Small datacentres and company server rooms keep asking us for a fibre switch between the cheap office boxes and the big core machines. I want a managed switch, one rack unit high, with sixteen 25G SFP28 ports and two 100G QSFP28 ports, plus console and management jacks (RJ45) and a USB-A socket. Each fibre port needs two status lights at the front. Ports follow the standards: SFP 14 x 8.95 mm inside, QSFP 18.65 x 8.8 mm. Customers plug in modules of up to 1.5 W (SFP) and 3.5 W (QSFP), and these must stay below 70 °C in a 35 °C room.

It goes in a 19-inch rack to EIA-310: 482.6 mm across, holes 465.1 mm apart and 31.75 mm in height, 450 mm clear between the posts, 44.45 mm per unit. It hangs from the front posts only. Some people will stand it on a desk instead. Wall cabinets are shallow, so 340 mm deep at most including handles, without cords, and 5 kg at most. Air goes in at the front and out at the rear, no more than 20 K warmer, even with one fan dead or out. Mains is 100 to 240 V through two C14 inlets, 110 W at most, and either supply must carry it all alone. Fans and supplies get swapped while it runs, with one hand and no tools: under 20 N on the thumb, and a 50 N tug on a latched unit mustn't break anything. No finger (12.5 mm ball) may reach mains or a turning part, also with a fan out. It must pass Class A emissions.

We expect 4,000 a year at a middle price. We do assembly and test ourselves, and buy from the usual trade: board houses, moulders, die casters, machine shops, extruders, stampers, sheet-metal shops, platers and painters.

**Design reasoning**

## What the brief loads onto one rack unit

- **Heat.** Chip 30 W, modules 16 x 1.5 + 2 x 3.5 = 31 W, fans 4 x 3.6 = 14 W: 75 W. With processor, memory and converter losses I design for 95 W. A rise of 20 K then needs 95 / (1.2 x 1005 x 20) = 3.9 l/s, with a fan missing.
- **Hanging.** 5 kg, taken 150 mm behind the ears, is 7.4 N m. Over two ears and 31.75 mm that is 116 N per rack screw.
- **Handling.** 50 N on a latched unit, through handle, plate, latch and case.

## Where things go

| Choice | Taken | Alternative | Why it loses |
|---|---|---|---|
| SFP ports | eight two-high stacks at 21.25 mm | one row of sixteen | Even with 3 mm webs between 15.5 mm openings the row is 293 mm long. With the chip at its middle, the last port is 139 mm to the side; with stacks it is 79 mm |
| Supplies | beside the board | behind it | ports and heat sink reach 160 mm back; 185 mm of supply behind them makes 345 mm, without its handle |
| Fans | four separate units | one tray of fans | pulling the tray stops all main air |
| Lid front | tabs that interlock with the tray | screws from above | 2.4 mm heads on a 44 mm body make 46.4 mm |

The rear has six bays at 69 mm: four fans, then two supplies. The board is cut away around the supplies.

## Keeping the air on the chip

The main inlet is 36 chevrons of 19.8 mm² and, above the QSFP ports, 23 round holes of 19.6 mm², about 1,160 mm². All of it is in the front panel: holes in the sides would have to make up 39 % of it, and in a rack they draw cabinet air. An empty fan bay opens about 2,170 mm², so the other fans would draw from the rear. A sprung flap therefore shuts each empty bay; the entering fan unit pushes it aside.

Film walls above and below the board close the ways round the heat sink. They also turn forward and part off the supplies, which have their own blowers and, in the panel before them, 17 chevrons and 45 round holes.

The sink has 21 fins, 26 mm high and 60 mm long: 0.066 m². At 30 W/m²K, 30 W warms it 15 K above its air. Four springs give about 12 N each, 48 N on a 30 mm square pad. The screw heads above them stand 1.5 mm over the fins and stop a lid that is leant on.

Each QSFP module gets its own small sink, which rides on it through the cage's roof.

## Pulling a unit out with one hand

A fan unit is a steel carrier between guide channels, with 0.3 mm play each side. A spring leaf carries a tooth that overlaps the rear pier by 1.5 mm, or 1.2 mm with the play taken up. To clear the pier it needs about 10 N at the thumb.

A 50 N tug runs through these pieces:
- **Handle bar:** 50 x 26.4 / 4 = 330 N mm, about 27 MPa; PC-ABS yields at about 50.
- **Latch tooth:** the pier bears 1.4 mm off the tooth's root, about 150 MPa with the direct push; spring-hard 301 yields above 700.
- **Pier:** a flat strip 12.4 x 1 mm would see about 200 MPa, too much for soft sheet, which can yield from about 140 MPa. With a pressed rib 2 mm high the worst spot, just below the rib, sees about 70 MPa.

Fan bays are 56.6 mm wide below and 41.2 mm above. Supply bays are 51.1 mm wide with one corner filled. A unit in the wrong bay or upside down stops at the mouth.

## Closing the case against radio leakage

25G signals reach about 12.9 GHz, where half a wavelength is 11.6 mm, so I want slots of about 8 mm or less. Spring collars close the gap round each cage. Fingers on the fans and supplies press on the lid, and finger strips cross the front corners. Dimples bond the painted sheets on masked zinc.

## Pieces and processes at 4,000 a year

| Piece | Material | Process | What it asks |
|---|---|---|---|
| Tray 1.0, lid 0.8 | galvanised DX51D, white powder | turret punch, press brake | holes clear of bends, masked contacts |
| Rack ears 2.0 | same | progressive die | countersinks, so heads lie flush |
| Fan frame 0.8 | DX51D | laser, press brake | 288 mm long, so a die is hard to justify; flanges long enough to bend |
| Supply guides, fan carriers, flaps | DX51D | progressive die | one thickness each |
| SFP and QSFP cages 0.25 | stainless 304 | progressive die | open seams |
| SFP dividers 0.25 | phosphor bronze, nickel plated | progressive die | larger bend radii |
| Collars, clips, fan latches, fan EMI springs | stainless 301 | progressive die | inner radii of at least four thicknesses |
| Flap springs; sink springs | 301; stainless 304 | coiling | sink springs longer free than fitted |
| Both heat sinks | aluminium 6063-T6 | extrude, saw, mill | one section, fins over 1 mm |
| Light pipes | clear PC V0 | injection moulding | draft on legs and posts, one parting plane |
| Handles, guards | PC-ABS V0 | injection moulding | draft on the handle's legs, even walls |
| Air guide, floor baffle 0.5 | PC V0 film | steel-rule die, hot folding | plain outline |
| Thermal pad | silicone | steel-rule die | plain square |
| Main board 1.6 | low-loss FR4, 8 layers | board house | supports near the sockets |

The ear's bend sees 116 x 9 mm over half its height: about 72 MPa.

**Bought:** chip, connectors, jacks, lamps, 40 x 28 mm fans, 150 W supplies with inlet and latch, finger strips and fasteners. The sink and the flaps use the same type of shoulder screw.

## Putting it together

1. Clinch studs and standoffs into the tray. Bolt in the fan frame and supply guides; stick in the baffle and finger strips.
2. Solder the board. Press in the port cages, the SFP ones complete with connector and light pipe. Lay a sink and a light pipe on each QSFP cage and snap on the clip. Stake the light pipes.
3. Lower the board behind the panel, slide it forward through the openings and screw it down.
4. Fit the sink, its springs and the flaps.
5. Stick the air guide under the lid. Lay the lid on, slide it forward until the tabs interlock, and drive seven rear screws.
6. Push in the fan units and supplies. Pack the ears loose.

## Verdicts

| Target | Result |
|---|---|
| Port sizes and count, RJ45 jacks, USB-A, C14 inlets | met: 16 ports of 14 x 8.95 mm, 2 of 18.65 x 8.8 mm, two jacks, one USB-A, two inlets |
| 25G and 100G traffic | open: the fast lanes and memory bus are not laid yet |
| Managed | open: processor and memory aren't in the model yet; they have to be chosen and placed, and the firmware tested |
| Two lights per fibre port | light pipes drawn, two per port; their 36 LEDs still have to be placed on the board, and brightness tested |
| Rack width, holes, posts | met: 482.6, 465.1 and 31.75 mm; 447 mm between the posts |
| One unit high | met: 44.0 mm. The lid is plain: with the ears centred on the sheet body, ribs 0.5 mm high would enter the next unit's space by 0.28 mm. The plain lid's sag over the fans has to be tested |
| Hung from the front posts | ears met by calculation, 72 MPa against about 140; the case to be tested |
| Desk use | met: flat floor, no feet |
| 340 mm deep | met: 299 mm with the cord bail swung straight out |
| 5 kg | estimated 4.25 kg with ears, to be weighed; my own aim of 3.2 kg is missed |
| 110 W, either supply alone | 150 W rating each; actual draw to be tested |
| Air in at the front, out at the rear | met: all inlets are in the front panel, none in the sides |
| 20 K rise with a fan dead or out | one out: estimated 5.6 l/s, which gives 95 / (1.2 x 1005 x 0.0056) = 14 K; one dead: its flap stays open and air leaks back through it, not estimated; both to be tested |
| Modules below 70 °C | estimated about 61 °C, without a sum for the hottest port; that has to be worked out, and tested with a fan out |
| Swap under 20 N, no tools | fans about 10 N as drawn, to be measured once their latch notches are closed; the bought supply latch to be tested |
| 50 N tug | fans: bar, tooth and pier hold by calculation; the carrier's lug, which bends until the thumb pad's shoulders bear, has to be worked out; the perforated plate round the handle's screws, and the supplies, to be tested |
| Finger safety | met: rear grille 3.4 mm and fan guards 5.5 mm stop the 12.5 mm ball; mains stays inside the supplies |
| Class A | missed as drawn, with slots up to 56 mm long; how to close them has to be worked out, and the result tested |
| Middle price | not costed; pieces, tools and bought parts have to be priced before release |

Emissions are the weakest point. The chevrons are 10 mm wide but about 12 mm long along their two arms, the latch notches 12.8 mm high, and 0.2 mm slots remain, about 40 mm long between dimples and 56 mm under the fans. The SFP collars' fingers stand only about 0.03 mm proud of their gap, so a cage slightly off centre loses contact on one side. All of these are longer than the 11.6 mm half wave. So before the test the chevrons must be shortened to 8 mm along their arms, and the air worked out again; the lid's seams, the gaps under and beside fans and supplies and all latch notches must be closed to 8 mm and the collars must press all round; the force to slide in board, lid, fans and supplies then has to be measured. The model that follows has none of this yet, and can't be released without it.

design.py (build123d, millimetres) builds the pieces and their assembly, and ends with product, the parts list, where each made piece names the folder of its shop programs. Its other words: bodies: what moves as one, the first standing still; joins: how the copies of a body hold; joints: a tree, each at 0 in the pose drawn; after: joints that move first; holds_by: the pair that keeps a setting, or hand, or load; stops: copies that meet at the end of a range; followers: pushed along until they touch; springs: their two ends; cables: drawn only; order: each copy with the way it comes from, and how far; show: about six seconds of the product at work; comes_out: pulls right out; beside: lies by the product; bends: pressed aside as the other moves; limbs: a latch, tab or flap that bends as part of its piece; yearly: how many are made in a year; spec: the ratings, loads, sizes and flows of such a product; tools: tool points with their payload. Part 1 of 2:

FILE: design.py
"""1U fibre switch: 16 SFP28 and 2 QSFP28 ports, four hot-swap fans, two hot-swap supplies."""
from math import asin, atan2, cos, degrees, hypot, radians, sin, tan

from build123d import *


# Case: x = 0 in the middle, y = 0 on the front face
WIDTH, DEPTH, HEIGHT = 443, 265, 44
TRAY_T, TRAY_R, LID_T, GUIDE_T, CARRIER_T = 1, 0.8, 0.8, 0.8, 1  # sheets and the tray's inner bend radius
PLAY = 0.2  # between coated sheets
SIDE = WIDTH / 2 - LID_T - PLAY  # outside of the tray's side walls
REAR = DEPTH - LID_T  # outside of the rear piers
FACE = REAR + CARRIER_T  # outside of the fans' and supplies' plates
SEAM, SEAM_GAP, SEAM_PITCH = 15.5, 0.3, 58.5
LIP, TAB_REACH, LEDGE, JOGGLE = 9, 7, 12, 10  # the tabs step down and reach under each other's edge
TRAY_TABS, LID_TABS = [SEAM_PITCH * i for i in (-2, 0, 2)], [SEAM_PITCH * i for i in (-3, -1, 1, 3)]
DIMPLES, DIMPLE_D = [(y, HEIGHT / 2) for y in (33, 110, 145, 180, 215, 250)] + [(72, 5.8)], 3  # earth the lid's skirts
LEDGE_DIMPLES = [(x + s * SEAM_PITCH / 4, SEAM + LEDGE / 2) for x in TRAY_TABS for s in (-1, 1)]  # earth the lid's front edge
TAB_DIMPLES, TAB_DIMPLE_D = [(x + s * SEAM_PITCH / 4, LIP - TAB_REACH + 2.9) for x in LID_TABS for s in (-1, 1)], 2
LAP_X, LAP_L = SIDE - TRAY_T - PLAY, 12  # the end piers turn forward inside the side walls
LAP_DIMPLES = [(REAR - LAP_L + 4, HEIGHT / 2 + 10 * (i - 1.5)) for i in range(4)]
STRIP_BAND, CORNER_FINGERS, LIP_FINGERS = 5, 13, 5  # finger strips inside the front corners
VENT_PITCH, VENT_COUNT, VENT_Z, END_VENT = 8.25, 53, 38.2, 4.1  # a thickness clear of the bends
CHEVRON = [(-5, -2.9), (-2.8, -2.9), (-0.2, 1), (0.2, 1), (2.8, -2.9), (5, -2.9), (3.5, -0.7), (2.9, -0.7),
           (0.5, 2.9), (-0.5, 2.9), (-2.2, 0.3), (-2.8, 0.3)]
ROUND_VENT_D = 5
ROUND_VENTS = [(x + 6 * i + 3 * j, 31.7 - 5.2 * j) for x, count in ((-216, 12), (84, 23))
               for j in range(2) for i in range(count - j)]  # above the QSFP ports, and before the supplies
EAR_HOLES = [(y, z) for y in (24, 42) for z in (11, 33)]  # M4
M3_COLLAR, M4_COLLAR, M3_CLEAR, M4_CLEAR = 1.1, 1.2, 3.4, 4.5
HARD_BEND = 4  # inner radius of spring strip, in thicknesses

# Ports
BOARD_Z, BOARD_T = 6, 1.6
TOP = BOARD_Z + BOARD_T
MOUTH, CAGE_Z, CAGE_T, CAGE_GAP = -0.3, 8.3, 0.25, 0.5
SFP_X = [-138.3 + 21.25 * i for i in range(8)]
SFP_W, SFP_H, SFP_DEPTH, DIVIDER_H = 14, 8.95, 48.8, 6.6  # SFF-8432 port
STACK_H, STACK_L, FLOOR_L = 2 * SFP_H + DIVIDER_H, 56, 37
STACK_Z = CAGE_Z + CAGE_T + STACK_H / 2
DIVIDER_TABS, DIVIDER_TAB_L, TONGUE_RISE = (14, 32), 3, 0.6
ARROW_X, ARROW_W, ARROW_H = (-4.65, -1.85, 1.85, 4.65), 2, 2.2
QSFP_X = (-193, -167)
QSFP_W, QSFP_H, QSFP_STOP, QSFP_FLAP, QSFP_L = 18.65, 8.8, 48, 29.9, 58.4  # SFF-8663 port
QSFP_Z = CAGE_Z + CAGE_T + QSFP_H / 2
RIDER_Y, RIDER_L, RIDER_BASE, RIDER_H, RIDER_FIN, RIDER_PITCH, RIDER_FINS = 28, 30, 1.2, 20, 1.2, 4.4, 5  # riding heat sink
RIDER_Z, BOSS_W, BOSS_H, BOSS_RAMP, RIDER_LIFT = CAGE_Z + QSFP_H + 2 * CAGE_T, 13.6, 0.75, 30, 0.5
CLIP_T, CLIP_W, CLIP_SLOPE = 0.25, 6, 9
BARB_W, BARB_Z, BARB_OUT = 3, 13.2, 0.7  # the barbs stand out and down at 45 degrees
SPOT_X, SPOT_D = (-2, 2), 3
PIN_W, PIN_L, PIN_HOLE, PEG_D = 1.15, 2, 1, 1.5
STAKE_D, STAKE_HEAD = PEG_D - 0.2, (2.4, 0.5)
COLLAR_T, COLLAR_Y, FINGER_W, FINGER_PITCH = 0.1, (4.5, 7.5), 2.4, 3
SFP_PIPE, QSFP_PIPE, POST_X, POST_Y, LEG_Y = (1.5, 2), (2.4, 2.6), 7.6, 2.5, 7  # light pipes, behind their cages
JACK_X, JACK_Z, JACK_W, JACK_H = 37.75, 20.5, 17.5, 26.6
JACK_STOP, JACK_CATCH = 12, 3.3  # hold an IEC 60603-7 plug by its nose and its latch
RESET_X, RESET_Z, RESET_D, BUTTON_D, RESET_STROKE = 51.3, 11.8, 4.4, 3.5, 0.3
RESET_RECESS = 1.2  # out of a fingertip's reach
USB_X, USB_Z, USB_W, USB_H = 60, 15.1, 8, 15.2
LAMP_X, LAMP_Z, LAMP_D = 69, (11.5, 16.5, 21.5, 26.5), 3.9

# Rear bays
BAY_PITCH, PLATE_W, BAY_PLAY, SLIDE_Z = 69, 60, 0.3, TRAY_T + PLAY
PIER_X = [BAY_PITCH * i for i in range(-3, 4)]
FAN_X, SUPPLY_X = [x + BAY_PITCH / 2 for x in PIER_X[:4]], [x + BAY_PITCH / 2 for x in PIER_X[4:6]]
LID_SCREW_Z, LID_TAB_W, EARTH = 36, 6, (-210, 14)
PLATE_TOP, KEY_Z, SUPPLY_KEY = HEIGHT - 0.3, 31, 4  # a fan bay narrows above KEY_Z, a supply bay in one corner
PIER_RIB_L, PIER_RIB_W, PIER_RIB_H, PIER_RIB_Z = 19, 4, 2, 20  # on the piers that hold a latch
CARRIER_W, CARRIER_Y, GUIDE_Z, TOE = 56, 224, 8, 2.2
FAN, FAN_L, FAN_Z, FAN_HOLES, FAN_HOLE_D, GUARD_T = 40, 28, 22.8, 32, 3.4, 1.8  # 40 mm fan
FAN_Y, GRILLE_PITCH = REAR - COLLAR_T, 4.4
LATCH_T, LATCH_W, THUMB_W, LATCH_ROOT, LATCH_END, LATCH_SWING = 0.8, 12, 18, 229, 279, 4
TOOTH_W, TOOTH_L, TOOTH_RISE, TOOTH_Y = 5, 7, 15, 255.5
RIVETS = [(20.5, FAN_Z + z) for z in (-3, 3)]
HANDLE_SPAN, HANDLE_H, HANDLE_GRIP = 6 * GRILLE_PITCH, 18, 10
PLUG_X, PLUG_Z, PLUG_Y, PLUG_PITCH = 8, 12, 214, 2
FLAP_T, FLAP_Y, FLAP_Z, PUSH_X = 0.5, 257.3, (GUIDE_Z + PLAY, 38), -21  # the fan bays' flaps
HINGES, FLAP_FACE = [(x, FLAP_Y) for x in PIER_X[:4]], REAR - TRAY_T - FLAP_Y
PUSH = (PUSH_X + BAY_PITCH / 2, FLAP_Y - CARRIER_Y)  # the carrier's lug holds the flap open
FLAP_OPEN = degrees(atan2(PUSH[1], PUSH[0]) + asin(FLAP_FACE / hypot(*PUSH)))
COIL_R, COIL_WIRE, COIL_PITCH, COIL_TURNS, COIL_LEGS = 3.3, 0.8, 0.85, 28, (20, 11)
SUPPLY_W, SUPPLY_H, SUPPLY_L, CARD_W, CARD_Z = 50.5, 40, 185, 36, 12
SUPPLY_Y, SUPPLY_Z = REAR - SUPPLY_L, SLIDE_Z + SUPPLY_H / 2
INLET_X, INLET_W, INLET_H, INLET_L = 8, 21, 29, 20
TUNNEL_Y, FEET = (112, 254), [(-32.5, 150), (-32.5, 202), (32.5, 122), (32.5, 242)]
FRAME_STUDS = [(x, 248) for x in PIER_X[:5]]
STUDS = FRAME_STUDS + [(x + u, y) for x in SUPPLY_X for u, y in FEET]

# Board and cooling
BOARD = [(-217, 2.5), (78, 2.5), (78, 36), (206, 36), (206, 78), (62, 78), (62, 221), (-217, 221)]
BOARD_SCREWS = [(-211, 32), (-151.5, 34), (-106.5, 66), (-21.5, 66), (53, 32), (72, 71), (138, 71), (200, 71),
                (-211, 125), (56, 150), (-207, 207), (-138, 207), (-69, 207), (0, 207), (56, 207)]
CHIP_X, CHIP_Y, CHIP, CHIP_H, PAD, PAD_T = -69, 130, 35, 3, 30, 0.5
BOARD_SCREWS += [(CHIP_X + x, CHIP_Y + y) for x in (-24, 24) for y in (-11, 11)]  # bear the sink's springs close to the chip
SINK_W, SINK_L, SINK_BASE, SINK_H, FIN_T, FIN_PITCH, FINS = 110, 60, 4, 30, 1.3, 4.2, 21
SINK_Z, SINK_HOLES, SINK_HOLE_D = TOP + CHIP_H + PAD_T, [(x, y) for x in (-49, 49) for y in (-22, 22)], 5.5
SINK_SCREWS = [(CHIP_X + x, CHIP_Y + y) for x, y in SINK_HOLES]
SPRING_D, SPRING_WIRE, SPRING_L = 7, 0.7, 25  # the screws' heads stand above the fins, and stop a lid that is leant on
SHOULDER_L = SINK_Z + SINK_BASE + SPRING_L - TOP
STANDOFFS = BOARD_SCREWS + SINK_SCREWS + HINGES
FILM_T, PARTITION_X = 0.5, 75.5

# Rack ears, EIA-310; they come loose with the switch
EAR_T, EAR_L, RACK_W, RACK_H, RACK_HOLES = 2, 50, 482.6, 43.6, (465.1, 31.75)
EAR_HOLE_D, EAR_SINK = 4.8, 7.5  # DIN 965 M4 heads lie flush, to pass between posts 450 apart

CUT, UP = Mode.SUBTRACT, (Align.CENTER, Align.CENTER, Align.MIN)


def about(middle, size):
    return middle - size / 2, middle + size / 2


def block(x, y, z, mode=Mode.ADD):
    """A box between two values on each axis."""
    with Locations([(sum(x) / 2, sum(y) / 2, sum(z) / 2)]):
        Box(abs(x[1] - x[0]), abs(y[1] - y[0]), abs(z[1] - z[0]), mode=mode)


def across(axis, span):
    """The sketch plane from which an extrusion fills the span."""
    return {"x": Plane.YZ.offset(min(span)), "y": Plane.XZ.offset(-max(span)), "z": Plane.XY.offset(min(span))}[axis]


def rounds(axis, span, places, d, mode=Mode.ADD):
    """Pins or holes along an axis."""
    with BuildSketch(across(axis, span)) as circles:
        with Locations(places):
            Circle(d / 2)
    extrude(circles.sketch, abs(span[1] - span[0]), mode=mode)


def prism(axis, span, corners, mode=Mode.ADD):
    with BuildSketch(across(axis, span)) as outline:
        Polygon(*corners, align=None)
    extrude(outline.sketch, abs(span[1] - span[0]), dir=across(axis, span).z_dir, mode=mode)


def bent(corners, t, r):
    """Section of bent sheet: one face runs through the corners, the metal lies to their left."""
    face = [Vector(c) for c in corners]
    left = [(b - a).normalized().rotate(Axis.Z, 90) for a, b in zip(face, face[1:])]
    back = [p + (m + n) * t / (1 + m.dot(n)) for p, m, n in zip(face, left[:1] + left, left + left[-1:])]
    with BuildSketch() as section:
        Polygon(*face, *reversed(back), align=None)
        for p, q, m, n in zip(face[1:], back[1:], left, left[1:]):
            for corner, radius in zip((p, q) if m.cross(n).Z > 0 else (q, p), (r + t, r)):
                fillet(section.vertices().sort_by_distance(corner)[0], radius)
    return section.sketch


def folded(axis, span, corners, t, r=None):
    plane = across(axis, span)
    extrude(plane * bent(corners, t, r or t), abs(span[1] - span[0]), dir=plane.z_dir)


def mirrored(corners):
    return [(-u, v) for u, v in reversed(corners)]


def funnel(x, y, z, w, h, lead):
    """A lead-in of 45 degrees at a mouth that faces the rear."""
    with BuildSketch(Plane.XZ.offset(-y)) as mouth:
        with Locations((x, z)):
            Rectangle(w + 2 * lead, h + 2 * lead)
    extrude(mouth.sketch, lead, taper=45, mode=CUT)


def dimples(places, turn, t, d=DIMPLE_D):
    """Contacts that span the play between two sheets; the places lie on the face from which they rise."""
    for sunk, mode in ((0, Mode.ADD), (t, CUT)):
        with Locations([Pos(*place) * turn * Pos(0, 0, -sunk) for place in places]):
            Cone(d / 2 + PLAY, d / 2, PLAY, align=UP, mode=mode)


def opening(w, h):
    """The panel's opening round a cage of these inner sizes."""
    return w + 2 * (CAGE_T + CAGE_GAP), h + 2 * (CAGE_T + CAGE_GAP)


WINDOWS = [([(x, STACK_Z) for x in SFP_X], opening(SFP_W, STACK_H)), ([(x, QSFP_Z) for x in QSFP_X], opening(QSFP_W, QSFP_H)),
           ([(JACK_X, JACK_Z)], (JACK_W, JACK_H)), ([(USB_X, USB_Z)], (USB_W, USB_H))]
VENT_X = [VENT_PITCH * (i - VENT_COUNT // 2) for i in range(VENT_COUNT)]
VENTS = [(VENT_X[2:-1:2], CHEVRON), (VENT_X[1::2], [(u, -v) for u, v in reversed(CHEVRON)]),
         ([VENT_X[0], VENT_X[-1]], [(max(-END_VENT, min(END_VENT, u)), v) for u, v in CHEVRON])]


# ---------------------------------------------------------------- case

def make_tray():
    t, r, bend = TRAY_T, TRAY_R, TRAY_T + TRAY_R
    floor, seam, drop, wall = SIDE - bend, SEAM - SEAM_GAP, LID_T + PLAY, HEIGHT - t - PLAY
    knee, pier = seam - drop / tan(radians(JOGGLE)), HEIGHT - 2 * LID_T
    with BuildPart() as tray:
        # floor, front wall with its lip and returns, side walls
        folded("x", (-floor, floor), [(LIP, HEIGHT), (0, HEIGHT), (0, 0), (SEAM, 0)], t, r)
        block((-WIDTH / 2, WIDTH / 2), (bend, SEAM), (0, t))
        folded("z", (bend, HEIGHT - bend), [(-WIDTH / 2, seam), (-WIDTH / 2, 0), (WIDTH / 2, 0), (WIDTH / 2, seam)], t, r)
        folded("y", (SEAM, REAR - bend), [(-SIDE, wall), (-SIDE, 0), (SIDE, 0), (SIDE, wall)], t, r)
        for s in (-1, 1):
            block((s * 3.5 * SEAM_PITCH, s * WIDTH / 2), (bend, seam), (HEIGHT - t, HEIGHT))
            block((s * (floor - t), s * WIDTH), (SEAM - t, SEAM), (0, t), CUT)
        # three tabs step down under the lid, and carry it while it slides home
        for x in TRAY_TABS:
            folded("x", about(x, SEAM_PITCH), [(SEAM + LEDGE, HEIGHT - drop), (seam, HEIGHT - drop), (knee, HEIGHT), (LIP, HEIGHT)], t, r)
        dimples([(x, y, HEIGHT - drop) for x, y in LEDGE_DIMPLES], Rot(), t)
        # rear piers between the bays; their heads let only the right unit in, the right way up
        folded("x", (bend - LAP_X, LAP_X - bend), [(REAR - 4 * t, 0), (REAR, 0), (REAR, pier)], t, r)
        folded("z", (bend, pier), [(LAP_X, REAR - LAP_L), (LAP_X, REAR), (-LAP_X, REAR), (-LAP_X, REAR - LAP_L)], t, r)
        for s in (-1, 1):
            dimples([(s * LAP_X, y, z) for y, z in LAP_DIMPLES], Rot(0, 90 * s, 0), t)
        for x in FAN_X:
            block(about(x, CARRIER_W + 2 * BAY_PLAY), (REAR - bend, REAR), (0, KEY_Z), CUT)
            block(about(x, FAN + 4 * BAY_PLAY), (REAR - bend, REAR), (KEY_Z, HEIGHT), CUT)
        for left, right in (about(x, SUPPLY_W + 2 * BAY_PLAY) for x in SUPPLY_X):
            block((left, right), (REAR - bend, REAR), (0, SLIDE_Z + SUPPLY_H - SUPPLY_KEY), CUT)
            block((left + SUPPLY_KEY, right), (REAR - bend, REAR), (TRAY_T, HEIGHT), CUT)
        rounds("y", (REAR - t - M3_COLLAR, REAR), [(x, LID_SCREW_Z) for x in PIER_X], 3 + t)
        rounds("y", (REAR - t - M3_COLLAR, REAR), [(x, LID_SCREW_Z) for x in PIER_X], 3, CUT)
        rounds("y", (REAR - t, REAR), [EARTH], 4, CUT)
        for y, mode in ((REAR - t, Mode.ADD), (REAR, CUT)):
            with BuildSketch(Plane.XZ.offset(-y)):
                with Locations([(x, PIER_RIB_Z) for x in PIER_X[1:]]):
                    SlotOverall(PIER_RIB_L + 2 * PIER_RIB_H, PIER_RIB_W + 2 * PIER_RIB_H, rotation=90)
            extrude(amount=PIER_RIB_H, taper=45, mode=mode)
        # front openings
        with BuildSketch(Plane.XZ):
            for places, size in WINDOWS:
                with Locations(places):
                    Rectangle(*size)
            for xs, outline in VENTS:
                with Locations([(x, VENT_Z) for x in xs]):
                    Polygon(*outline, align=None)
        extrude(amount=-t, mode=CUT)
        rounds("y", (0, t), [(x + u, STACK_Z) for x in QSFP_X for u in SPOT_X], SPOT_D, CUT)
        rounds("y", (0, t), [(LAMP_X, z) for z in LAMP_Z], LAMP_D, CUT)
        rounds("y", (0, t), [(RESET_X, RESET_Z)], RESET_D, CUT)
        rounds("y", (0, t), ROUND_VENTS, ROUND_VENT_D, CUT)
        # tapped collars for the ears, holes for clinched standoffs and studs
        for s in (-1, 1):
            rounds("x", (s * SIDE, s * (SIDE - t - M4_COLLAR)), EAR_HOLES, 4 + t)
        rounds("x", (-SIDE, SIDE), EAR_HOLES, 4, CUT)
        rounds("z", (0, t), STANDOFFS, 4.2, CUT)
        rounds("z", (0, t), STUDS, 3, CUT)
    return tray.part


def make_lid():
    t, edge, drop = LID_T, SEAM + SEAM_GAP, TRAY_T + PLAY
    foot, hem = SEAM - drop / tan(radians(JOGGLE)), TRAY_T + TRAY_R
    with BuildPart() as lid:
        folded("y", (edge, DEPTH - 2 * t), [(WIDTH / 2, hem), (WIDTH / 2, HEIGHT), (-WIDTH / 2, HEIGHT), (-WIDTH / 2, hem)], t)
        # four tabs step down under the tray's lip
        for x in LID_TABS:
            folded("x", about(x, SEAM_PITCH - 2 * SEAM_GAP), [(edge, HEIGHT), (SEAM, HEIGHT), (foot, HEIGHT - drop), (LIP - TAB_REACH, HEIGHT - drop)], t)
        dimples([(x, y, HEIGHT - drop) for x, y in TAB_DIMPLES], Rot(), t, TAB_DIMPLE_D)
        # screw tabs on the piers
        for x in PIER_X:
            folded("x", about(x, LID_TAB_W), [(DEPTH, LID_SCREW_Z - 4.5), (DEPTH, HEIGHT), (DEPTH - 4 * t, HEIGHT)], t)
        rounds("y", (REAR, DEPTH), [(x, LID_SCREW_Z) for x in PIER_X], M3_CLEAR, CUT)
        for s in (-1, 1):
            dimples([(s * (WIDTH / 2 - t), y, z) for y, z in DIMPLES], Rot(0, -90 * s, 0), t)
        rounds("x", (-WIDTH, WIDTH), EAR_HOLES, M4_CLEAR, CUT)
    return lid.part


def make_seam_strip(step, count):
    """Its band sticks under one sheet, whose edge lies at the origin; its fingers cross the seam and press on the next sheet."""
    with BuildPart() as strip:
        block(about(0, count * FINGER_PITCH), (0, STRIP_BAND), (-COLLAR_T, 0))
        fingers(2, -COLLAR_T, step + COLLAR_T, count)
    return strip.part


def make_fan_frame():
    """Five channels on a rail guide the fan carriers."""
    t, half, top = GUIDE_T, (BAY_PITCH - CARRIER_W) / 2 - BAY_PLAY, GUIDE_Z
    with BuildPart() as frame:
        block((PIER_X[0] - half + 2 * t, PIER_X[4] + half - 2 * t), (CARRIER_Y - 11, CARRIER_Y - 1), (TRAY_T, TRAY_T + t))
        for x, _ in FRAME_STUDS:
            block(about(x, 2 * half - 4 * t), (CARRIER_Y - 1, CARRIER_Y + 5), (TRAY_T, TRAY_T + t))
            folded("y", (CARRIER_Y + 5, REAR - TRAY_T - PIER_RIB_H - PLAY), [(x - half, top), (x - half, TRAY_T), (x + half, TRAY_T), (x + half, top)], t)
        rounds("z", (0, top), FRAME_STUDS, M3_CLEAR, CUT)
        rounds("z", (0, top), HINGES, 4.8, CUT)
    return frame.part


def make_flap():
    """Shuts an empty fan bay against the piers; drawn shut, its hinge on the z axis."""
    t, eye, neck, (low, high) = FLAP_T, 3.6, (5, 13), FLAP_Z
    middle, face = BAY_PITCH / 2, (FLAP_FACE - FLAP_T, FLAP_FACE)
    with BuildPart() as flap:
        folded("x", neck, [(eye, low), (FLAP_FACE, low), (FLAP_FACE, high), (eye, high)], t)
        for z in (low, high - t):
            with BuildSketch(Plane.XY.offset(z)) as lug:
                with Locations((-eye, 0)):
                    Rectangle(eye + neck[1], 2 * eye, align=(Align.MIN, Align.CENTER))
                fillet(lug.vertices().group_by(Axis.X)[0], eye - 0.1)
                Circle(2.6, mode=CUT)
            extrude(amount=t)
        block((neck[1], neck[1] + 1), face, (low + 3 * t, high - 3 * t))
        block((neck[1] + 1, middle + CARRIER_W / 2 - t), face, (low, KEY_Z))
        block((neck[1] + 1, middle + FAN / 2 + 2), face, (KEY_Z, HEIGHT - LID_T - 0.6))
        block((middle, BAY_PITCH), face, (low, low + 1), CUT)  # passes over the board
        block((middle + PLUG_X + 7, BAY_PITCH), face, (low, PLUG_Z + 5.2), CUT)  # passes over the fan's header
    return flap.part

def coil_legs():
    """Root, tip and slant of the flap spring's legs: the lower bears on the open flap, the upper on the pier."""
    reach = FLAP_FACE - COIL_WIRE / 2 - COIL_R
    slants = [degrees(asin(rise / length)) for rise, length in zip((reach - FLAP_T, reach), COIL_LEGS)]
    turns = slants[0] - FLAP_OPEN, -slants[1]
    low = FLAP_Z[0] + FLAP_T + COIL_WIRE / 2
    heights = low, low + COIL_PITCH * (COIL_TURNS + (turns[1] - turns[0]) / 360)
    return [(Vector(0, COIL_R, z).rotate(Axis.Z, turn), Vector(way * length, COIL_R, z).rotate(Axis.Z, turn), turn)
            for z, turn, way, length in zip(heights, turns, (1, -1), COIL_LEGS)]


def make_flap_spring():
    """A torsion spring round the flap's hinge; its coils are drawn as a tube."""
    legs, r = coil_legs(), COIL_WIRE / 2
    span = legs[0][0].Z - r - 0.02, legs[1][0].Z + r + 0.02
    with BuildPart() as spring:
        rounds("z", span, [(0, 0)], 2 * (COIL_R + r + 0.02))
        rounds("z", span, [(0, 0)], 2 * (COIL_R - r - 0.02), CUT)
        for root, tip, _ in legs:
            with Locations(Plane(root, z_dir=tip - root)):
                Cylinder(r, (tip - root).length, align=UP)
    return spring.part


def make_supply_guide():
    """A tunnel on four feet, staggered so that two stand side by side."""
    t, low = GUIDE_T, TRAY_T + 2 * GUIDE_T
    half, roof = SUPPLY_W / 2 + BAY_PLAY + t, SLIDE_Z + SUPPLY_H + BAY_PLAY + t
    with BuildPart() as guide:
        folded("y", TUNNEL_Y, [(half, low), (half, roof), (-half, roof), (-half, low)], t)
        for x, y in FEET:
            foot = [(half - t, 2 * low), (half - t, TRAY_T), (abs(x) + 5, TRAY_T)]
            folded("y", about(y, 14), foot if x > 0 else mirrored(foot), t)
        rounds("z", (0, low), FEET, M3_CLEAR, CUT)
        with BuildSketch(Plane.XY.offset(roof)):
            with Locations((0, sum(TUNNEL_Y) / 2)), GridLocations(1, 64, 1, 2):
                RectangleRounded(34, 50, 3)
        extrude(amount=-t, mode=CUT)
    return guide.part


def make_ear():
    """Either ear; x = 0 lies on the side of the case, z = 0 at half its height."""
    with BuildPart() as ear:
        folded("z", about(0, RACK_H), [(0, EAR_L), (0, 0), ((RACK_W - WIDTH) / 2, 0)], EAR_T, 0.8 * EAR_T)
        fillet(ear.edges().filter_by(Axis.Y).group_by(Axis.X)[-1] + ear.edges().filter_by(Axis.X).group_by(Axis.Y)[-1], 2)
        with BuildSketch(Plane.XZ):
            with Locations(((RACK_HOLES[0] - WIDTH) / 2, 0)), GridLocations(1, RACK_HOLES[1], 1, 2):
                SlotOverall(8, 6.8)
        extrude(amount=-EAR_T, mode=CUT)
        with Locations(Plane.YZ.offset(EAR_T)), Locations([(y, z - HEIGHT / 2) for y, z in EAR_HOLES]):
            CounterSinkHole(EAR_HOLE_D / 2, EAR_SINK / 2, EAR_T, 90)
    return ear.part


def make_air_guide():
    """A film wall under the lid: it shuts the way over and beside the sink, and turns forward to give the supplies their own air."""
    t, roof, low = FILM_T, HEIGHT - LID_T, TOP + 0.5
    left, top = -SIDE + 2 * TRAY_T, roof - 3 * t - PLAY
    with BuildPart() as film:
        folded("z", (low, top), [(left, CHIP_Y), (PARTITION_X, CHIP_Y), (PARTITION_X, 2 * TRAY_T)], t)
        folded("x", (left, PARTITION_X - 3), [(CHIP_Y + 15, roof), (CHIP_Y, roof), (CHIP_Y, top)], t)
        folded("y", (SEAM + LEDGE + 2, CHIP_Y - 3), [(PARTITION_X + 12, roof), (PARTITION_X, roof), (PARTITION_X, top)], t)
        block(about(CHIP_X, FINS * FIN_PITCH), about(CHIP_Y, 4), (0, SINK_Z + SINK_H + 0.3), CUT)
        block(about(CHIP_X, SINK_W + 2), about(CHIP_Y, 4), (0, SINK_Z + SINK_BASE + 0.5), CUT)
    return film.part


def make_floor_baffle():
    """A film fence that carries the air guide's two walls on under the board."""
    t, low, (left, front) = FILM_T, TRAY_T + 3 * FILM_T, BOARD[0]
    with BuildPart() as film:
        folded("z", (low, TOP), [(left, CHIP_Y), (PARTITION_X, CHIP_Y), (PARTITION_X, front)], t)
        folded("x", (left, PARTITION_X - 3), [(CHIP_Y, low), (CHIP_Y, TRAY_T), (CHIP_Y + 8, TRAY_T)], t)
        folded("y", (front, SUPPLY_Y - 4), [(PARTITION_X, low), (PARTITION_X, TRAY_T), (PARTITION_X + 8, TRAY_T)], t)
        block((left, BOARD[-2][0] + 1), (0, DEPTH), (BOARD_Z - PLAY, TOP), CUT)
        block((left, SIDE), (0, SUPPLY_Y + 3), (BOARD_Z - PLAY, TOP), CUT)
    return film.part


# ---------------------------------------------------------------- ports; y = 0 at the cage's mouth

def cage_pins(w, length):
    """Press-fit pins under the side walls; where the floor folds from the wall, they are lanced from the floor."""
    x, ys = (w + CAGE_T) / 2, (12, 26, 42, length - 3)
    return [(x, y) for y in ys] + [(1.5 - x if y < FLOOR_L else -x, y) for y in ys]


def connector_pegs(length):
    return [(x, length - 11) for x in (-4, 4)]


def pipe_posts(length):
    return [(x, length + POST_Y) for x in (-POST_X, POST_X)]


def cage_shell(w, h, length):
    """Roof, side walls, a floor folded in from the left wall, rear wall and pins."""
    t, half, roof = CAGE_T, w / 2 + CAGE_T, CAGE_Z + h + 2 * CAGE_T
    folded("y", (0, FLOOR_L), [(half, CAGE_Z), (half, roof), (-half, roof), (-half, CAGE_Z), (w / 2 - 0.05, CAGE_Z)], t)
    folded("y", (FLOOR_L, length - t), [(half, TOP), (half, roof), (-half, roof), (-half, TOP)], t)
    block((w / 2, half), (COLLAR_Y[1] + 1, FLOOR_L), (TOP, CAGE_Z))
    block((-half, -w / 2), (FLOOR_L, FLOOR_L + 1), (TOP, CAGE_Z + 3 * t), CUT)
    folded("x", about(0, w - 2 * t), [(length + t, TOP + t), (length + t, roof), (length - 2, roof)], t)
    for x, y in cage_pins(w, length):
        if x < 0 and y < FLOOR_L:
            block((x - 0.7, x + 3.2), about(y, PIN_W + 1.2), (CAGE_Z, CAGE_Z + t), CUT)
            folded("y", about(y, PIN_W), [(x - 0.7, CAGE_Z), (x - t / 2, CAGE_Z), (x - t / 2, TOP)], t)
        side = [(PIN_W / 2, TOP), (PIN_W / 2, TOP - 1.4), (t, TOP - PIN_L)]
        prism("x", about(x, t), [(y + u, z) for u, z in side] + [(y - u, z) for u, z in reversed(side)])
        block(about(x, t), about(y, 0.4), (TOP - 1.3, TOP - 0.1), CUT)  # the eye closes in the board's hole


def make_sfp_cage():
    with BuildPart() as cage:
        cage_shell(SFP_W, STACK_H, STACK_L)
        rounds("z", (STACK_Z, HEIGHT), [(x, y) for x in about(0, SFP_W / 2) for y in range(14, 42, 6)], 2, CUT)
        for y in DIVIDER_TABS:
            for z in about(STACK_Z, DIVIDER_H - CAGE_T):
                block((-SFP_W, SFP_W), about(y, DIVIDER_TAB_L + 0.1), about(z, CAGE_T + 0.1), CUT)
        rounds("x", (-SFP_W, SFP_W), [(y, STACK_Z) for y in range(12, 42, 7)], 3, CUT)
        block(about(0, 11.4), about(STACK_L, 1), about(STACK_Z, 2.6), CUT)  # for the light pipe
    return cage.part


def make_divider():
    """Parts the two ports; each plate has a latch tongue for the module's post, bent into its port."""
    t, r, top, tongue, root = CAGE_T, 2 * CAGE_T, DIVIDER_H / 2, 5.2, 16
    with BuildPart() as divider:
        folded("x", about(0, SFP_W - 0.1), [(FLOOR_L, top), (0, top), (0, 0)], t, r)
        for y in DIVIDER_TABS:
            block(about(0, SFP_W + 1.1), about(y, DIVIDER_TAB_L), (top - t, top))
        block(about(0, tongue + 1), (0, root + 0.5), (top - r - 0.4, top), CUT)
        folded("x", about(0, tongue), [(root + 0.5, top), (root, top), (1.8, top + TONGUE_RISE), (1, top)], t, r)
        block(about(0, 2.9), (2.4, 5.2), (top - t, top + TONGUE_RISE), CUT)
        mirror(about=Plane.XY)
        for x, s in zip(ARROW_X, (-1, 1, -1, 1)):
            prism("y", (0, t), [(x - ARROW_W / 2, -s * ARROW_H / 2), (x + ARROW_W / 2, -s * ARROW_H / 2), (x, s * ARROW_H / 2)], CUT)
    return divider.part


def make_qsfp_cage():
    t, roof, tip = CAGE_T, RIDER_Z, QSFP_STOP - QSFP_FLAP
    half, root, lean, end = QSFP_W / 2 + CAGE_T, 3.5, 0.7, RIDER_L / 2 + 0.2
    with BuildPart() as cage:
        cage_shell(QSFP_W, QSFP_H, QSFP_L)
        # the module's stop hangs from the roof
        block(about(0, 11), (QSFP_STOP - 1.8, QSFP_STOP + 1), (roof - t, roof), CUT)
        folded("x", about(0, 10), [(QSFP_STOP + 1, roof), (QSFP_STOP, roof), (QSFP_STOP, roof - t - 1.4)], t)
        # latch flaps lean in from the side walls
        block((-QSFP_W, QSFP_W), (root, tip + 0.7), about(QSFP_Z, 4.5), CUT)
        flap = [(half, root), (half, root + 2.5), (half - lean, tip)]
        for corners in (flap, mirrored(flap)):
            folded("z", about(QSFP_Z, 3.5), corners, t)
        # a window for the heat sink, with a tab at each end; barbs for its clip
        block(about(0, BOSS_W + 0.4), about(RIDER_Y, 2 * (end + 3 * t)), (roof - t, roof), CUT)
        tab = [(-end - 3 * t, roof - t), (-end, roof - t), (-end, roof + 1.4)]
        for corners in (tab, mirrored(tab)):
            folded("x", about(0, 10), [(RIDER_Y + u, z) for u, z in corners], t)
        block((-QSFP_W, QSFP_W), about(RIDER_Y, BARB_W + 1), (BARB_Z - BARB_OUT - 0.6, BARB_Z + 0.5), CUT)
        barb = [(half - t, BARB_Z + 0.5), (half - t, BARB_Z), (half - t + BARB_OUT, BARB_Z - BARB_OUT)]
        for corners in (barb, mirrored(barb)):
            folded("y", about(RIDER_Y, BARB_W), corners, t)
    return cage.part


def rider_section(stock=0):
    with BuildSketch() as section:
        Rectangle((RIDER_FINS - 1) * RIDER_PITCH + RIDER_FIN, RIDER_BASE, align=(Align.CENTER, Align.MIN))
        Rectangle(BOSS_W, BOSS_H + stock, align=(Align.CENTER, Align.MAX))
        with GridLocations(RIDER_PITCH, 1, RIDER_FINS, 1):
            Rectangle(RIDER_FIN, RIDER_H, align=(Align.CENTER, Align.MIN))
    return section.sketch


def make_rider():
    """Lies on the QSFP cage's roof; a module lifts it by the ramp of its boss, and the light pipe runs between its fins."""
    front = -RIDER_L / 2
    with BuildPart() as sink:
        extrude(Plane.XZ * rider_section(), RIDER_L / 2, both=True)
        prism("x", about(0, BOSS_W), [(front, 0), (front, -BOSS_H), (front + BOSS_H / tan(radians(BOSS_RAMP)), -BOSS_H)], CUT)
    return sink.part


def make_rider_clip():
    """Presses on the middle fin, and hooks on the cage's barbs."""
    half, low, top = QSFP_W / 2 + CAGE_T + 0.05, BARB_Z - BARB_OUT - 2, RIDER_Z + RIDER_H
    shoulder = top + half * tan(radians(CLIP_SLOPE))
    hook = BARB_Z - (half + CLIP_T - QSFP_W / 2)  # the windows' lower edges bear on the barbs' undersides
    with BuildPart() as clip:
        folded("y", about(0, CLIP_W), [(-half, low), (-half, shoulder), (0, top), (half, shoulder), (half, low)], CLIP_T, HARD_BEND * CLIP_T)
        block((-QSFP_W, QSFP_W), about(0, BARB_W + 0.4), (hook, BARB_Z + 1), CUT)
    return clip.part


def collar(w, h):
    """A band round a cage's mouth, whose bowed fingers press on the panel's opening; z = 0 in its middle."""
    t, r, y = COLLAR_T, 2 * CAGE_T, COLLAR_Y[0]
    a, b = w / 2 + CAGE_T + t, h / 2 + CAGE_T + t
    with BuildPart() as finger:
        folded("x", about(0, FINGER_W), [(y, 0), (y - 0.5, 0), (1, CAGE_GAP - t + 0.05), (0.1, 0.05)], t, r)
    with BuildPart() as band:
        folded("y", COLLAR_Y, [(0.1, -b), (a, -b), (a, b), (-a, b), (-a, -b), (-0.1, -b)], t, r)
        for turn, reach, side in ((0, b, w), (90, a, h), (180, b, w), (270, a, h)):
            count = int(side / FINGER_PITCH / 2) * 2
            with Locations(Rot(0, turn, 0) * Pos(0, 0, reach)), GridLocations(FINGER_PITCH, 1, count, 1):
                add(finger.part)
    return band.part


def make_sfp_collar():
    return collar(SFP_W, STACK_H)


def make_qsfp_collar():
    return collar(QSFP_W, QSFP_H)


def light_pipe(xs, w, h, front, length, staked, rest=None):
    """Bars run back from the indicators, and turn down at a mirror of 45 degrees onto the board's LEDs."""
    low, high, (near, far) = *about(STACK_Z, h), about(length + LEG_Y, h)
    with BuildPart() as pipe:
        for x in xs:
            prism("x", about(x, w), [(front, low), (far, low), (near, high), (front, high)])
        for y in (9, length - 8):
            block((xs[0], xs[-1]), about(y, 1.5), (low, low + 1.2))
        if rest:  # feet on the cage's roof hold the bars level with their holes
            with Locations([(x, 9, rest) for x in xs]):
                Cone(0.9, 1, low - rest, align=UP)
        block(about(0, 2 * POST_X + 3), about(length + POST_Y, 3), (low, low + 1.6))
        with BuildSketch(Plane.XY.offset(low)):
            with Locations([(x, length + LEG_Y) for x in xs]):
                Rectangle(w, h)
        extrude(amount=TOP + 1.4 - low, taper=0.7)
        with Locations([(x, y, TOP) for x, y in pipe_posts(length)]):
            Cone(1.15, 1.35, low - TOP, align=UP)
        # the pegs' ends are melted into heads under the board
        head_d, head_h = STAKE_HEAD if staked else (STAKE_D, STAKE_HEAD[1] * (STAKE_HEAD[0] / STAKE_D) ** 2)
        rounds("z", (BOARD_Z, TOP), pipe_posts(length), STAKE_D)
        rounds("z", (BOARD_Z - head_h, BOARD_Z), pipe_posts(length), head_d)
    return pipe.part


def make_sfp_pipe(staked=True):
    return light_pipe(ARROW_X, *SFP_PIPE, 0.5, STACK_L, staked)


def make_qsfp_pipe(staked=True):
    return light_pipe(SPOT_X, *QSFP_PIPE, TRAY_T - MOUTH + 0.3, QSFP_L, staked, RIDER_Z)


def make_sfp_connector():
    """Two card slots, belly to belly; the press bears on its top through the cage's roof."""
    with BuildPart() as connector:
        block(about(0, SFP_W - 0.4), (SFP_DEPTH, STACK_L - 0.2), (TOP, STACK_Z + STACK_H / 2))
        block(about(0, 11), (STACK_L - 13, SFP_DEPTH), (TOP, CAGE_Z))
        for z in about(STACK_Z, DIVIDER_H + 2 * 2.95):
            block(about(0, 10.8), (FLOOR_L + 1.5, SFP_DEPTH), about(z, 4.6))
            block(about(0, 9.4), (FLOOR_L, 45), about(z, 1.2), CUT)
        block(about(0, 11.2), (FLOOR_L, STACK_L), about(STACK_Z, 2.3), CUT)
        rounds("z", (BOARD_Z, TOP), connector_pegs(STACK_L), PEG_D + 0.09)  # its 40 press-fit tails are not drawn
    return connector.part


def make_qsfp_connector():
    """One card slot."""
    with BuildPart() as connector:
        block(about(0, 18.2), (QSFP_STOP - 2.9, QSFP_L - 1), (TOP, TOP + 6.2))
        block(about(0, 16.6), (FLOOR_L, QSFP_STOP + 3), about(CAGE_Z + CAGE_T + 2.9, 1.2), CUT)
        block(about(0, QSFP_W), (FLOOR_L, QSFP_STOP + 4.5), (CAGE_Z, CAGE_Z + CAGE_T + 1.3), CUT)  # takes the SFF-8661 module's lower lip
        rounds("z", (BOARD_Z, TOP), connector_pegs(QSFP_L), PEG_D - 0.15)
    return connector.part


def earth_tabs(axis, places, w, side, reach=5):
    """A shield's tabs on two opposite faces; they bear on the back of the panel."""
    tab = [(side - 0.1, reach), (side + 1.4, TRAY_T), (side + 1.7, TRAY_T), (side - 0.1, reach + 0.8)]
    for place in places:
        for corners in (tab, mirrored(tab)):
            prism(axis, about(place, w), corners if axis == "z" else [(y, z) for z, y in corners])


def make_jack():
    """Two IEC 60603-7 ports; the upper latch points up, the lower one down."""
    half, side = JACK_Z - TOP, JACK_W / 2 - 0.4
    with BuildPart() as jack:
        block((-side, side), (0, 27), (0, half))
        block(about(0, 11.9), (0, JACK_STOP), (2.3, 9.2), CUT)
        block(about(0, 6.3), (0, JACK_STOP), (9.2, 10.9), CUT)
        block(about(0, 4.1), (0, JACK_STOP), (10.9, 12.4), CUT)
        block(about(0, 6.3), (JACK_CATCH, JACK_STOP), (10.9, 12.4), CUT)
        # a shield contact in each side wall, drawn as a plug presses it
        block(about(0, 13.3), (0, 8), about(5.75, 3.2), CUT)
        contact = [(6.3, 0), (6.7, 0), (6.7, 7), (5.95, 5), (5.95, 1.5)]
        for corners in (contact, mirrored(contact)):
            prism("z", about(5.75, 2.2), corners)
        mirror(about=Plane.XY)
        for x in (-5.7, 5.7):
            block(about(x, 2.8), (0, 3), about(-11, 2), CUT)
        earth_tabs("z", (-8, 0, 8), 3, side)
        earth_tabs("x", (-4.5, 4.5), 3, half, 1.6)  # short, to clear the board's edge
    return jack.part


def make_jack_contacts():
    with BuildPart() as comb:
        block(about(0, 9), (2, 3), (2.3, 2.7))
        for i in range(8):
            prism("x", about(1.02 * (i - 3.5), 0.45), [(2.2, 2.4), (2.9, 2.4), (JACK_STOP - 1, 5.8), (JACK_STOP - 1, 6.1)])
    return comb.part


def make_jack_lamp():
    with BuildPart() as lamp:
        block(about(0, 2.8), (0, 3), about(0, 2))
    return lamp.part


def make_usb_shell():
    """USB type A, upright."""
    with BuildPart() as shell:
        block(about(0, 5.8), (0, 14), about(0, 13.2))
        block(about(0, 5.8), (3, 19), (TOP - USB_Z, 6.6))
        block(about(0, 7.2), (0, 0.4), about(0, 11))
        block(about(0, 4.4), (0, 0.4), about(0, 14.4))
        block(about(0, 5.12), (0, 9), about(0, 12.5), CUT)
        earth_tabs("z", (-3, 3), 2, 2.9)
        earth_tabs("x", [0], 2, 6.6, 1.6)
    return shell.part


def make_usb_tongue():
    with BuildPart() as tongue:
        block((-1.92, -0.08), (0.5, 9), about(0, 11.1))
    return tongue.part


def make_reset_switch():
    with BuildPart() as switch:
        block(about(0, 7), (3, 9), (TOP - RESET_Z, 3.5))
        rounds("y", (3, 5 + RESET_STROKE), [(0, 0)], BUTTON_D + 0.1, CUT)
    return switch.part


def make_reset_button():
    with BuildPart() as button:
        rounds("y", (RESET_RECESS, 5), [(0, 0)], BUTTON_D)
        fillet(button.edges().sort_by(Axis.Y)[0], 0.3)
    return button.part


def make_lamp_tower():
    with BuildPart() as tower:
        block(about(0, 5), (TRAY_T + 0.5, 11), (TOP, LAMP_Z[-1] + 2.7))
        rounds("y", (0, 5), [(0, z) for z in LAMP_Z], 3, CUT)
    return tower.part


def make_lamp():
    with BuildPart() as lamp:
        rounds("y", (MOUTH, 5), [(0, 0)], 3)
        fillet(lamp.edges().sort_by(Axis.Y)[0], 1.4)
    return lamp.part


# ---------------------------------------------------------------- board and cooling

CAGES = [(x, SFP_W, STACK_L) for x in SFP_X] + [(x, QSFP_W, QSFP_L) for x in QSFP_X]


def make_board():
    with BuildPart() as board:
        with BuildSketch() as outline:
            Polygon(*BOARD, align=None)
            fillet(outline.vertices(), 2)
        extrude(amount=BOARD_T)
        rounds("z", (0, BOARD_T), BOARD_SCREWS + SINK_SCREWS, M3_CLEAR, CUT)
        rounds("z", (0, BOARD_T), [(x + u, MOUTH + v) for x, w, length in CAGES for u, v in cage_pins(w, length)], PIN_HOLE, CUT)
        rounds("z", (0, BOARD_T), [(x + u, MOUTH + v) for x, _, length in CAGES for u, v in connector_pegs(length) + pipe_posts(length)], PEG_D, CUT)
    return board.part


def make_chip():
    with BuildPart() as chip:
        Box(CHIP, CHIP, CHIP_H / 2, align=UP)
        Box(PAD + 1, PAD + 1, CHIP_H, align=UP)
    return chip.part


def make_pad():
    with BuildPart() as pad:
        Box(PAD, PAD, PAD_T, align=UP)
    return pad.part


def sink_section(bottom=0):
    with BuildSketch() as section:
        with Locations((0, bottom)):
            Rectangle(SINK_W, SINK_BASE - bottom, align=(Align.CENTER, Align.MIN))
        with Locations((0, SINK_BASE)), GridLocations(FIN_PITCH, 1, FINS, 1):
            Rectangle(FIN_T, SINK_H - SINK_BASE, align=(Align.CENTER, Align.MIN))
    return section.sketch


def make_sink():
    with BuildPart() as sink:
        extrude(Plane.XZ * sink_section(), SINK_L / 2, both=True)
        rounds("z", (0, SINK_BASE), SINK_HOLES, SINK_HOLE_D, CUT)
    return sink.part


def make_spring():
    with BuildPart() as spring:
        Cylinder(SPRING_D / 2, SPRING_L, align=UP)
        Cylinder(SPRING_D / 2 - SPRING_WIRE, SPRING_L, align=UP, mode=CUT)
    return spring.part


def make_shoulder_screw():
    head = SHOULDER_L
    with BuildPart() as screw:
        rounds("z", (-6, 0), [(0, 0)], 3)
        rounds("z", (0, head), [(0, 0)], 5)
        rounds("z", (head, head + 2.5), [(0, 0)], 8)
        cross_recess(head + 2.5, 3)
    return screw.part

# ---------------------------------------------------------------- fan modules and supplies

FAN_SCREWS = [(x, z) for x in about(0, FAN_HOLES) for z in about(FAN_Z, FAN_HOLES)]
GUARD_SCREWS = [(-u, u) for u in about(0, FAN_HOLES)]
HANDLE_SCREWS = [(0, z) for z in about(FAN_Z, HANDLE_SPAN)]  # their heads lie in the fan's outlet, between its struts
GRILLE = [(GRILLE_PITCH * cos(radians(30)) * j, FAN_Z + GRILLE_PITCH * (i + j / 2))
          for i in range(-4, 5) for j in range(-4, 5) if abs(i + j) <= 4 and (j or abs(i) < 3)]
SUPPLY_PIVOT = (SUPPLY_W / 2 - 1.2, LATCH_ROOT)
LATCH_TRAVEL = (FACE - LATCH_ROOT) * tan(radians(LATCH_SWING))  # where the latch passes the plate


def make_carrier():
    t, half, flat = CARRIER_T, CARRIER_W / 2, CARRIER_W / 2 - 2 * CARRIER_T
    nose, wall = (CARRIER_Y, CARRIER_Y + t), GUIDE_Z - 0.5
    with BuildPart() as carrier:
        folded("x", (-flat, flat), [(CARRIER_Y, 7), (CARRIER_Y, SLIDE_Z), (FACE, SLIDE_Z), (FACE, 7)], t, 0.8 * t)
        folded("y", (CARRIER_Y + 10, FACE - 4), [(-half, wall), (-half, SLIDE_Z), (half, SLIDE_Z), (half, wall)], t)
        # the side walls' front ends toe in, and find the bay
        toe = [(half - TOE, CARRIER_Y + 2), (half, CARRIER_Y + 8.5), (half, CARRIER_Y + 10)]
        for corners in (toe, mirrored(toe)):
            folded("z", (SLIDE_Z + 2.5 * t, wall), corners, t)
        # the plate stops on the piers; its notch stops the latch
        block(about(0, PLATE_W), (REAR, FACE), (SLIDE_Z + 3 * t, PLATE_TOP))
        block((half - LATCH_T - LATCH_TRAVEL, PLATE_W), (REAR, FACE), about(FAN_Z, LATCH_W + 0.8), CUT)
        with BuildSketch(Plane.XZ.offset(-FACE)):
            with Locations(GRILLE):
                RegularPolygon((GRILLE_PITCH - t) / 2, 6, major_radius=False)
        extrude(amount=t, mode=CUT)
        rounds("y", (REAR, FACE), FAN_SCREWS, M4_CLEAR, CUT)
        rounds("y", (REAR, FACE), HANDLE_SCREWS, 3.2, CUT)
        # lugs for the flap, the plug and the latch
        block((PUSH_X, PUSH_X + 6), nose, (7, PLUG_Z + 2))
        block(about(PLUG_X, 18), nose, (7, PLUG_Z + 6))
        block(about(PLUG_X, 10.2), nose, about(PLUG_Z, 6.2), CUT)
        block((RIVETS[0][0] - 5, flat), nose, (7, FAN_Z + LATCH_W / 2))
        rounds("y", nose, RIVETS, 2.1, CUT)
    return carrier.part


def make_fan_latch():
    """A leaf with a tooth that springs out behind the pier; the thumb pad's shoulders take the handle's pull from the plate."""
    t, r, half, foot, shoulder = LATCH_T, HARD_BEND * LATCH_T, CARRIER_W / 2, CARRIER_Y + CARRIER_T, FACE + 0.3
    out, on = TOOTH_L * sin(radians(TOOTH_RISE)), TOOTH_L * cos(radians(TOOTH_RISE))
    with BuildPart() as latch:
        folded("z", about(FAN_Z, LATCH_W), [(RIVETS[0][0] - 5, foot), (half, foot), (half, shoulder)], t, r)
        folded("z", about(FAN_Z, THUMB_W), [(half, shoulder), (half, LATCH_END - 3), (half + 2.5, LATCH_END)], t, r)
        fillet(latch.edges().filter_by(lambda e: abs(e.length - t) < 0.01).group_by(Axis.Y)[-1], 2)
        rounds("y", (foot, foot + t), RIVETS, 2.1, CUT)
        block((half - t, half), (TOOTH_Y - 1, TOOTH_Y + TOOTH_L + 1.3), about(FAN_Z, TOOTH_W + 2), CUT)
        folded("z", about(FAN_Z, TOOTH_W), [(half, TOOTH_Y - 1), (half, TOOTH_Y), (half + out, TOOTH_Y + on)], t, r)
    return latch.part


def fingers(y, z, rise, count):
    """A band that runs forward from y, z into bowed fingers."""
    t, r = COLLAR_T, HARD_BEND * COLLAR_T
    block(about(0, count * FINGER_PITCH), (y - 2, y), (z, z + t))
    for i in range(count):
        folded("x", about(FINGER_PITCH * (i - (count - 1) / 2), FINGER_W), [(y - 9, z), (y - 5.5, z + rise), (y - 2.5, z), (y - 2, z)], t, r)


def make_fan_fingers():
    """A frame clamped between fan and plate; its fingers press on the lid, and the carrier on the floor."""
    t, top, count = COLLAR_T, FAN_Z + FAN / 2, 12
    with BuildPart() as strip:
        block(about(0, FAN), (FAN_Y, REAR), (top - FAN + 0.3, top - 0.8))
        folded("x", about(0, count * FINGER_PITCH), [(REAR, top - 1), (REAR, top + t), (FAN_Y - 1, top + t)], t, HARD_BEND * t)
        fingers(FAN_Y - 1, top, HEIGHT - LID_T - top - t, count)
        rounds("y", (FAN_Y, REAR), [(0, FAN_Z)], FAN - 2, CUT)
        rounds("y", (FAN_Y, REAR), FAN_SCREWS, M4_CLEAR, CUT)
    return strip.part


def make_handle():
    """A bar on two hollow legs; z = 0 on the carrier's plate."""
    legs, leg_d, bar = [(0, y) for y in about(0, HANDLE_SPAN)], 6.8, 3
    with BuildPart() as handle:
        with BuildSketch(Plane.XY.offset(HANDLE_H)):
            SlotCenterToCenter(HANDLE_SPAN, leg_d + 2, rotation=90)
        extrude(amount=bar, taper=2)
        fillet(handle.edges().group_by(Axis.Z)[-1], 1)
        with Locations(legs):
            Cone(leg_d / 2 - 0.3, leg_d / 2, HANDLE_H, align=UP)
            Cone(1.25, 1.1, HANDLE_GRIP, align=UP, mode=CUT)
        fillet([w.edge() for w in handle.faces().filter_by(Axis.Z).sort_by(SortBy.AREA)[-1].inner_wires()], 0.8)
        with Locations([(x, y, HANDLE_GRIP) for x, y in legs]):
            Cone(1.5, 1.7, HANDLE_H + bar - HANDLE_GRIP, align=UP, mode=CUT)
    return handle.part


def make_fan():
    """Frame, struts and motor; z = 0 on its outlet face."""
    with BuildPart() as fan:
        with BuildSketch():
            RectangleRounded(FAN, FAN, 3)
            Circle(FAN / 2 - 1, mode=CUT)
            with GridLocations(FAN_HOLES, FAN_HOLES, 2, 2):
                Circle(FAN_HOLE_D / 2, mode=CUT)
        extrude(amount=FAN_L)
        chamfer(fan.faces().sort_by(Axis.Z)[0].outer_wire().edges(), 0.4)
        Cylinder(9, 8, align=UP)
        for turn in (45, 135):
            Box(FAN - 1, 1.5, 3, align=UP, rotation=(0, 0, turn))
        Cylinder(1.5, 20, align=UP)
    return fan.part


def make_rotor():
    with BuildPart() as rotor:
        rounds("z", (8.2, FAN_L - 1), [(0, 0)], 18)
        rounds("z", (8.2, 20.1), [(0, 0)], 3.1, CUT)
        with Locations((0, 0, 17.5)), PolarLocations(12.5, 5):
            Box(10, 0.9, 16, rotation=(35, 0, 0))
    return rotor.part


def make_guard():
    """Keeps fingers from the rotor when the next bay is empty; z = 0 on the fan's inlet face."""
    with BuildPart() as guard:
        with BuildSketch():
            RectangleRounded(FAN, FAN, 3)
            Circle(FAN / 2 - 1.5, mode=CUT)
            Circle(13)
            Circle(11.5, mode=CUT)
            Circle(6)
            Rectangle(FAN, 1.5)
            Rectangle(1.5, FAN)
        extrude(amount=GUARD_T)
        rounds("z", (0, GUARD_T), GUARD_SCREWS, M4_CLEAR, CUT)
    return guard.part


def make_fan_plug():
    """Four-way panel plug: a flange behind the lug, two barbs before it."""
    with BuildPart() as plug:
        block(about(0, 8), (PLUG_Y, CARRIER_Y), about(0, 4.4))
        chamfer(plug.edges().group_by(Axis.Y)[0], 0.6)
        block(about(0, 10), (CARRIER_Y - 2, CARRIER_Y + 4), about(0, 6))
        block(about(0, 13), (CARRIER_Y + CARRIER_T, CARRIER_Y + 2), about(0, 8))
        prism("z", about(0, 3), [(-5, CARRIER_Y - 2), (5, CARRIER_Y - 2), (5.5, CARRIER_Y), (-5.5, CARRIER_Y)])
    return plug.part


def make_fan_header():
    mouth = BOARD[-1][1]
    with BuildPart() as header:
        block(about(0, 13), (PLUG_Y - 4, mouth), (TOP - PLUG_Z, 4.4))
        block(about(0, 8.3), (PLUG_Y - 0.5, mouth), about(0, 4.7), CUT)
        funnel(0, mouth, 0, 8.3, 4.7, 1.2)
    return header.part
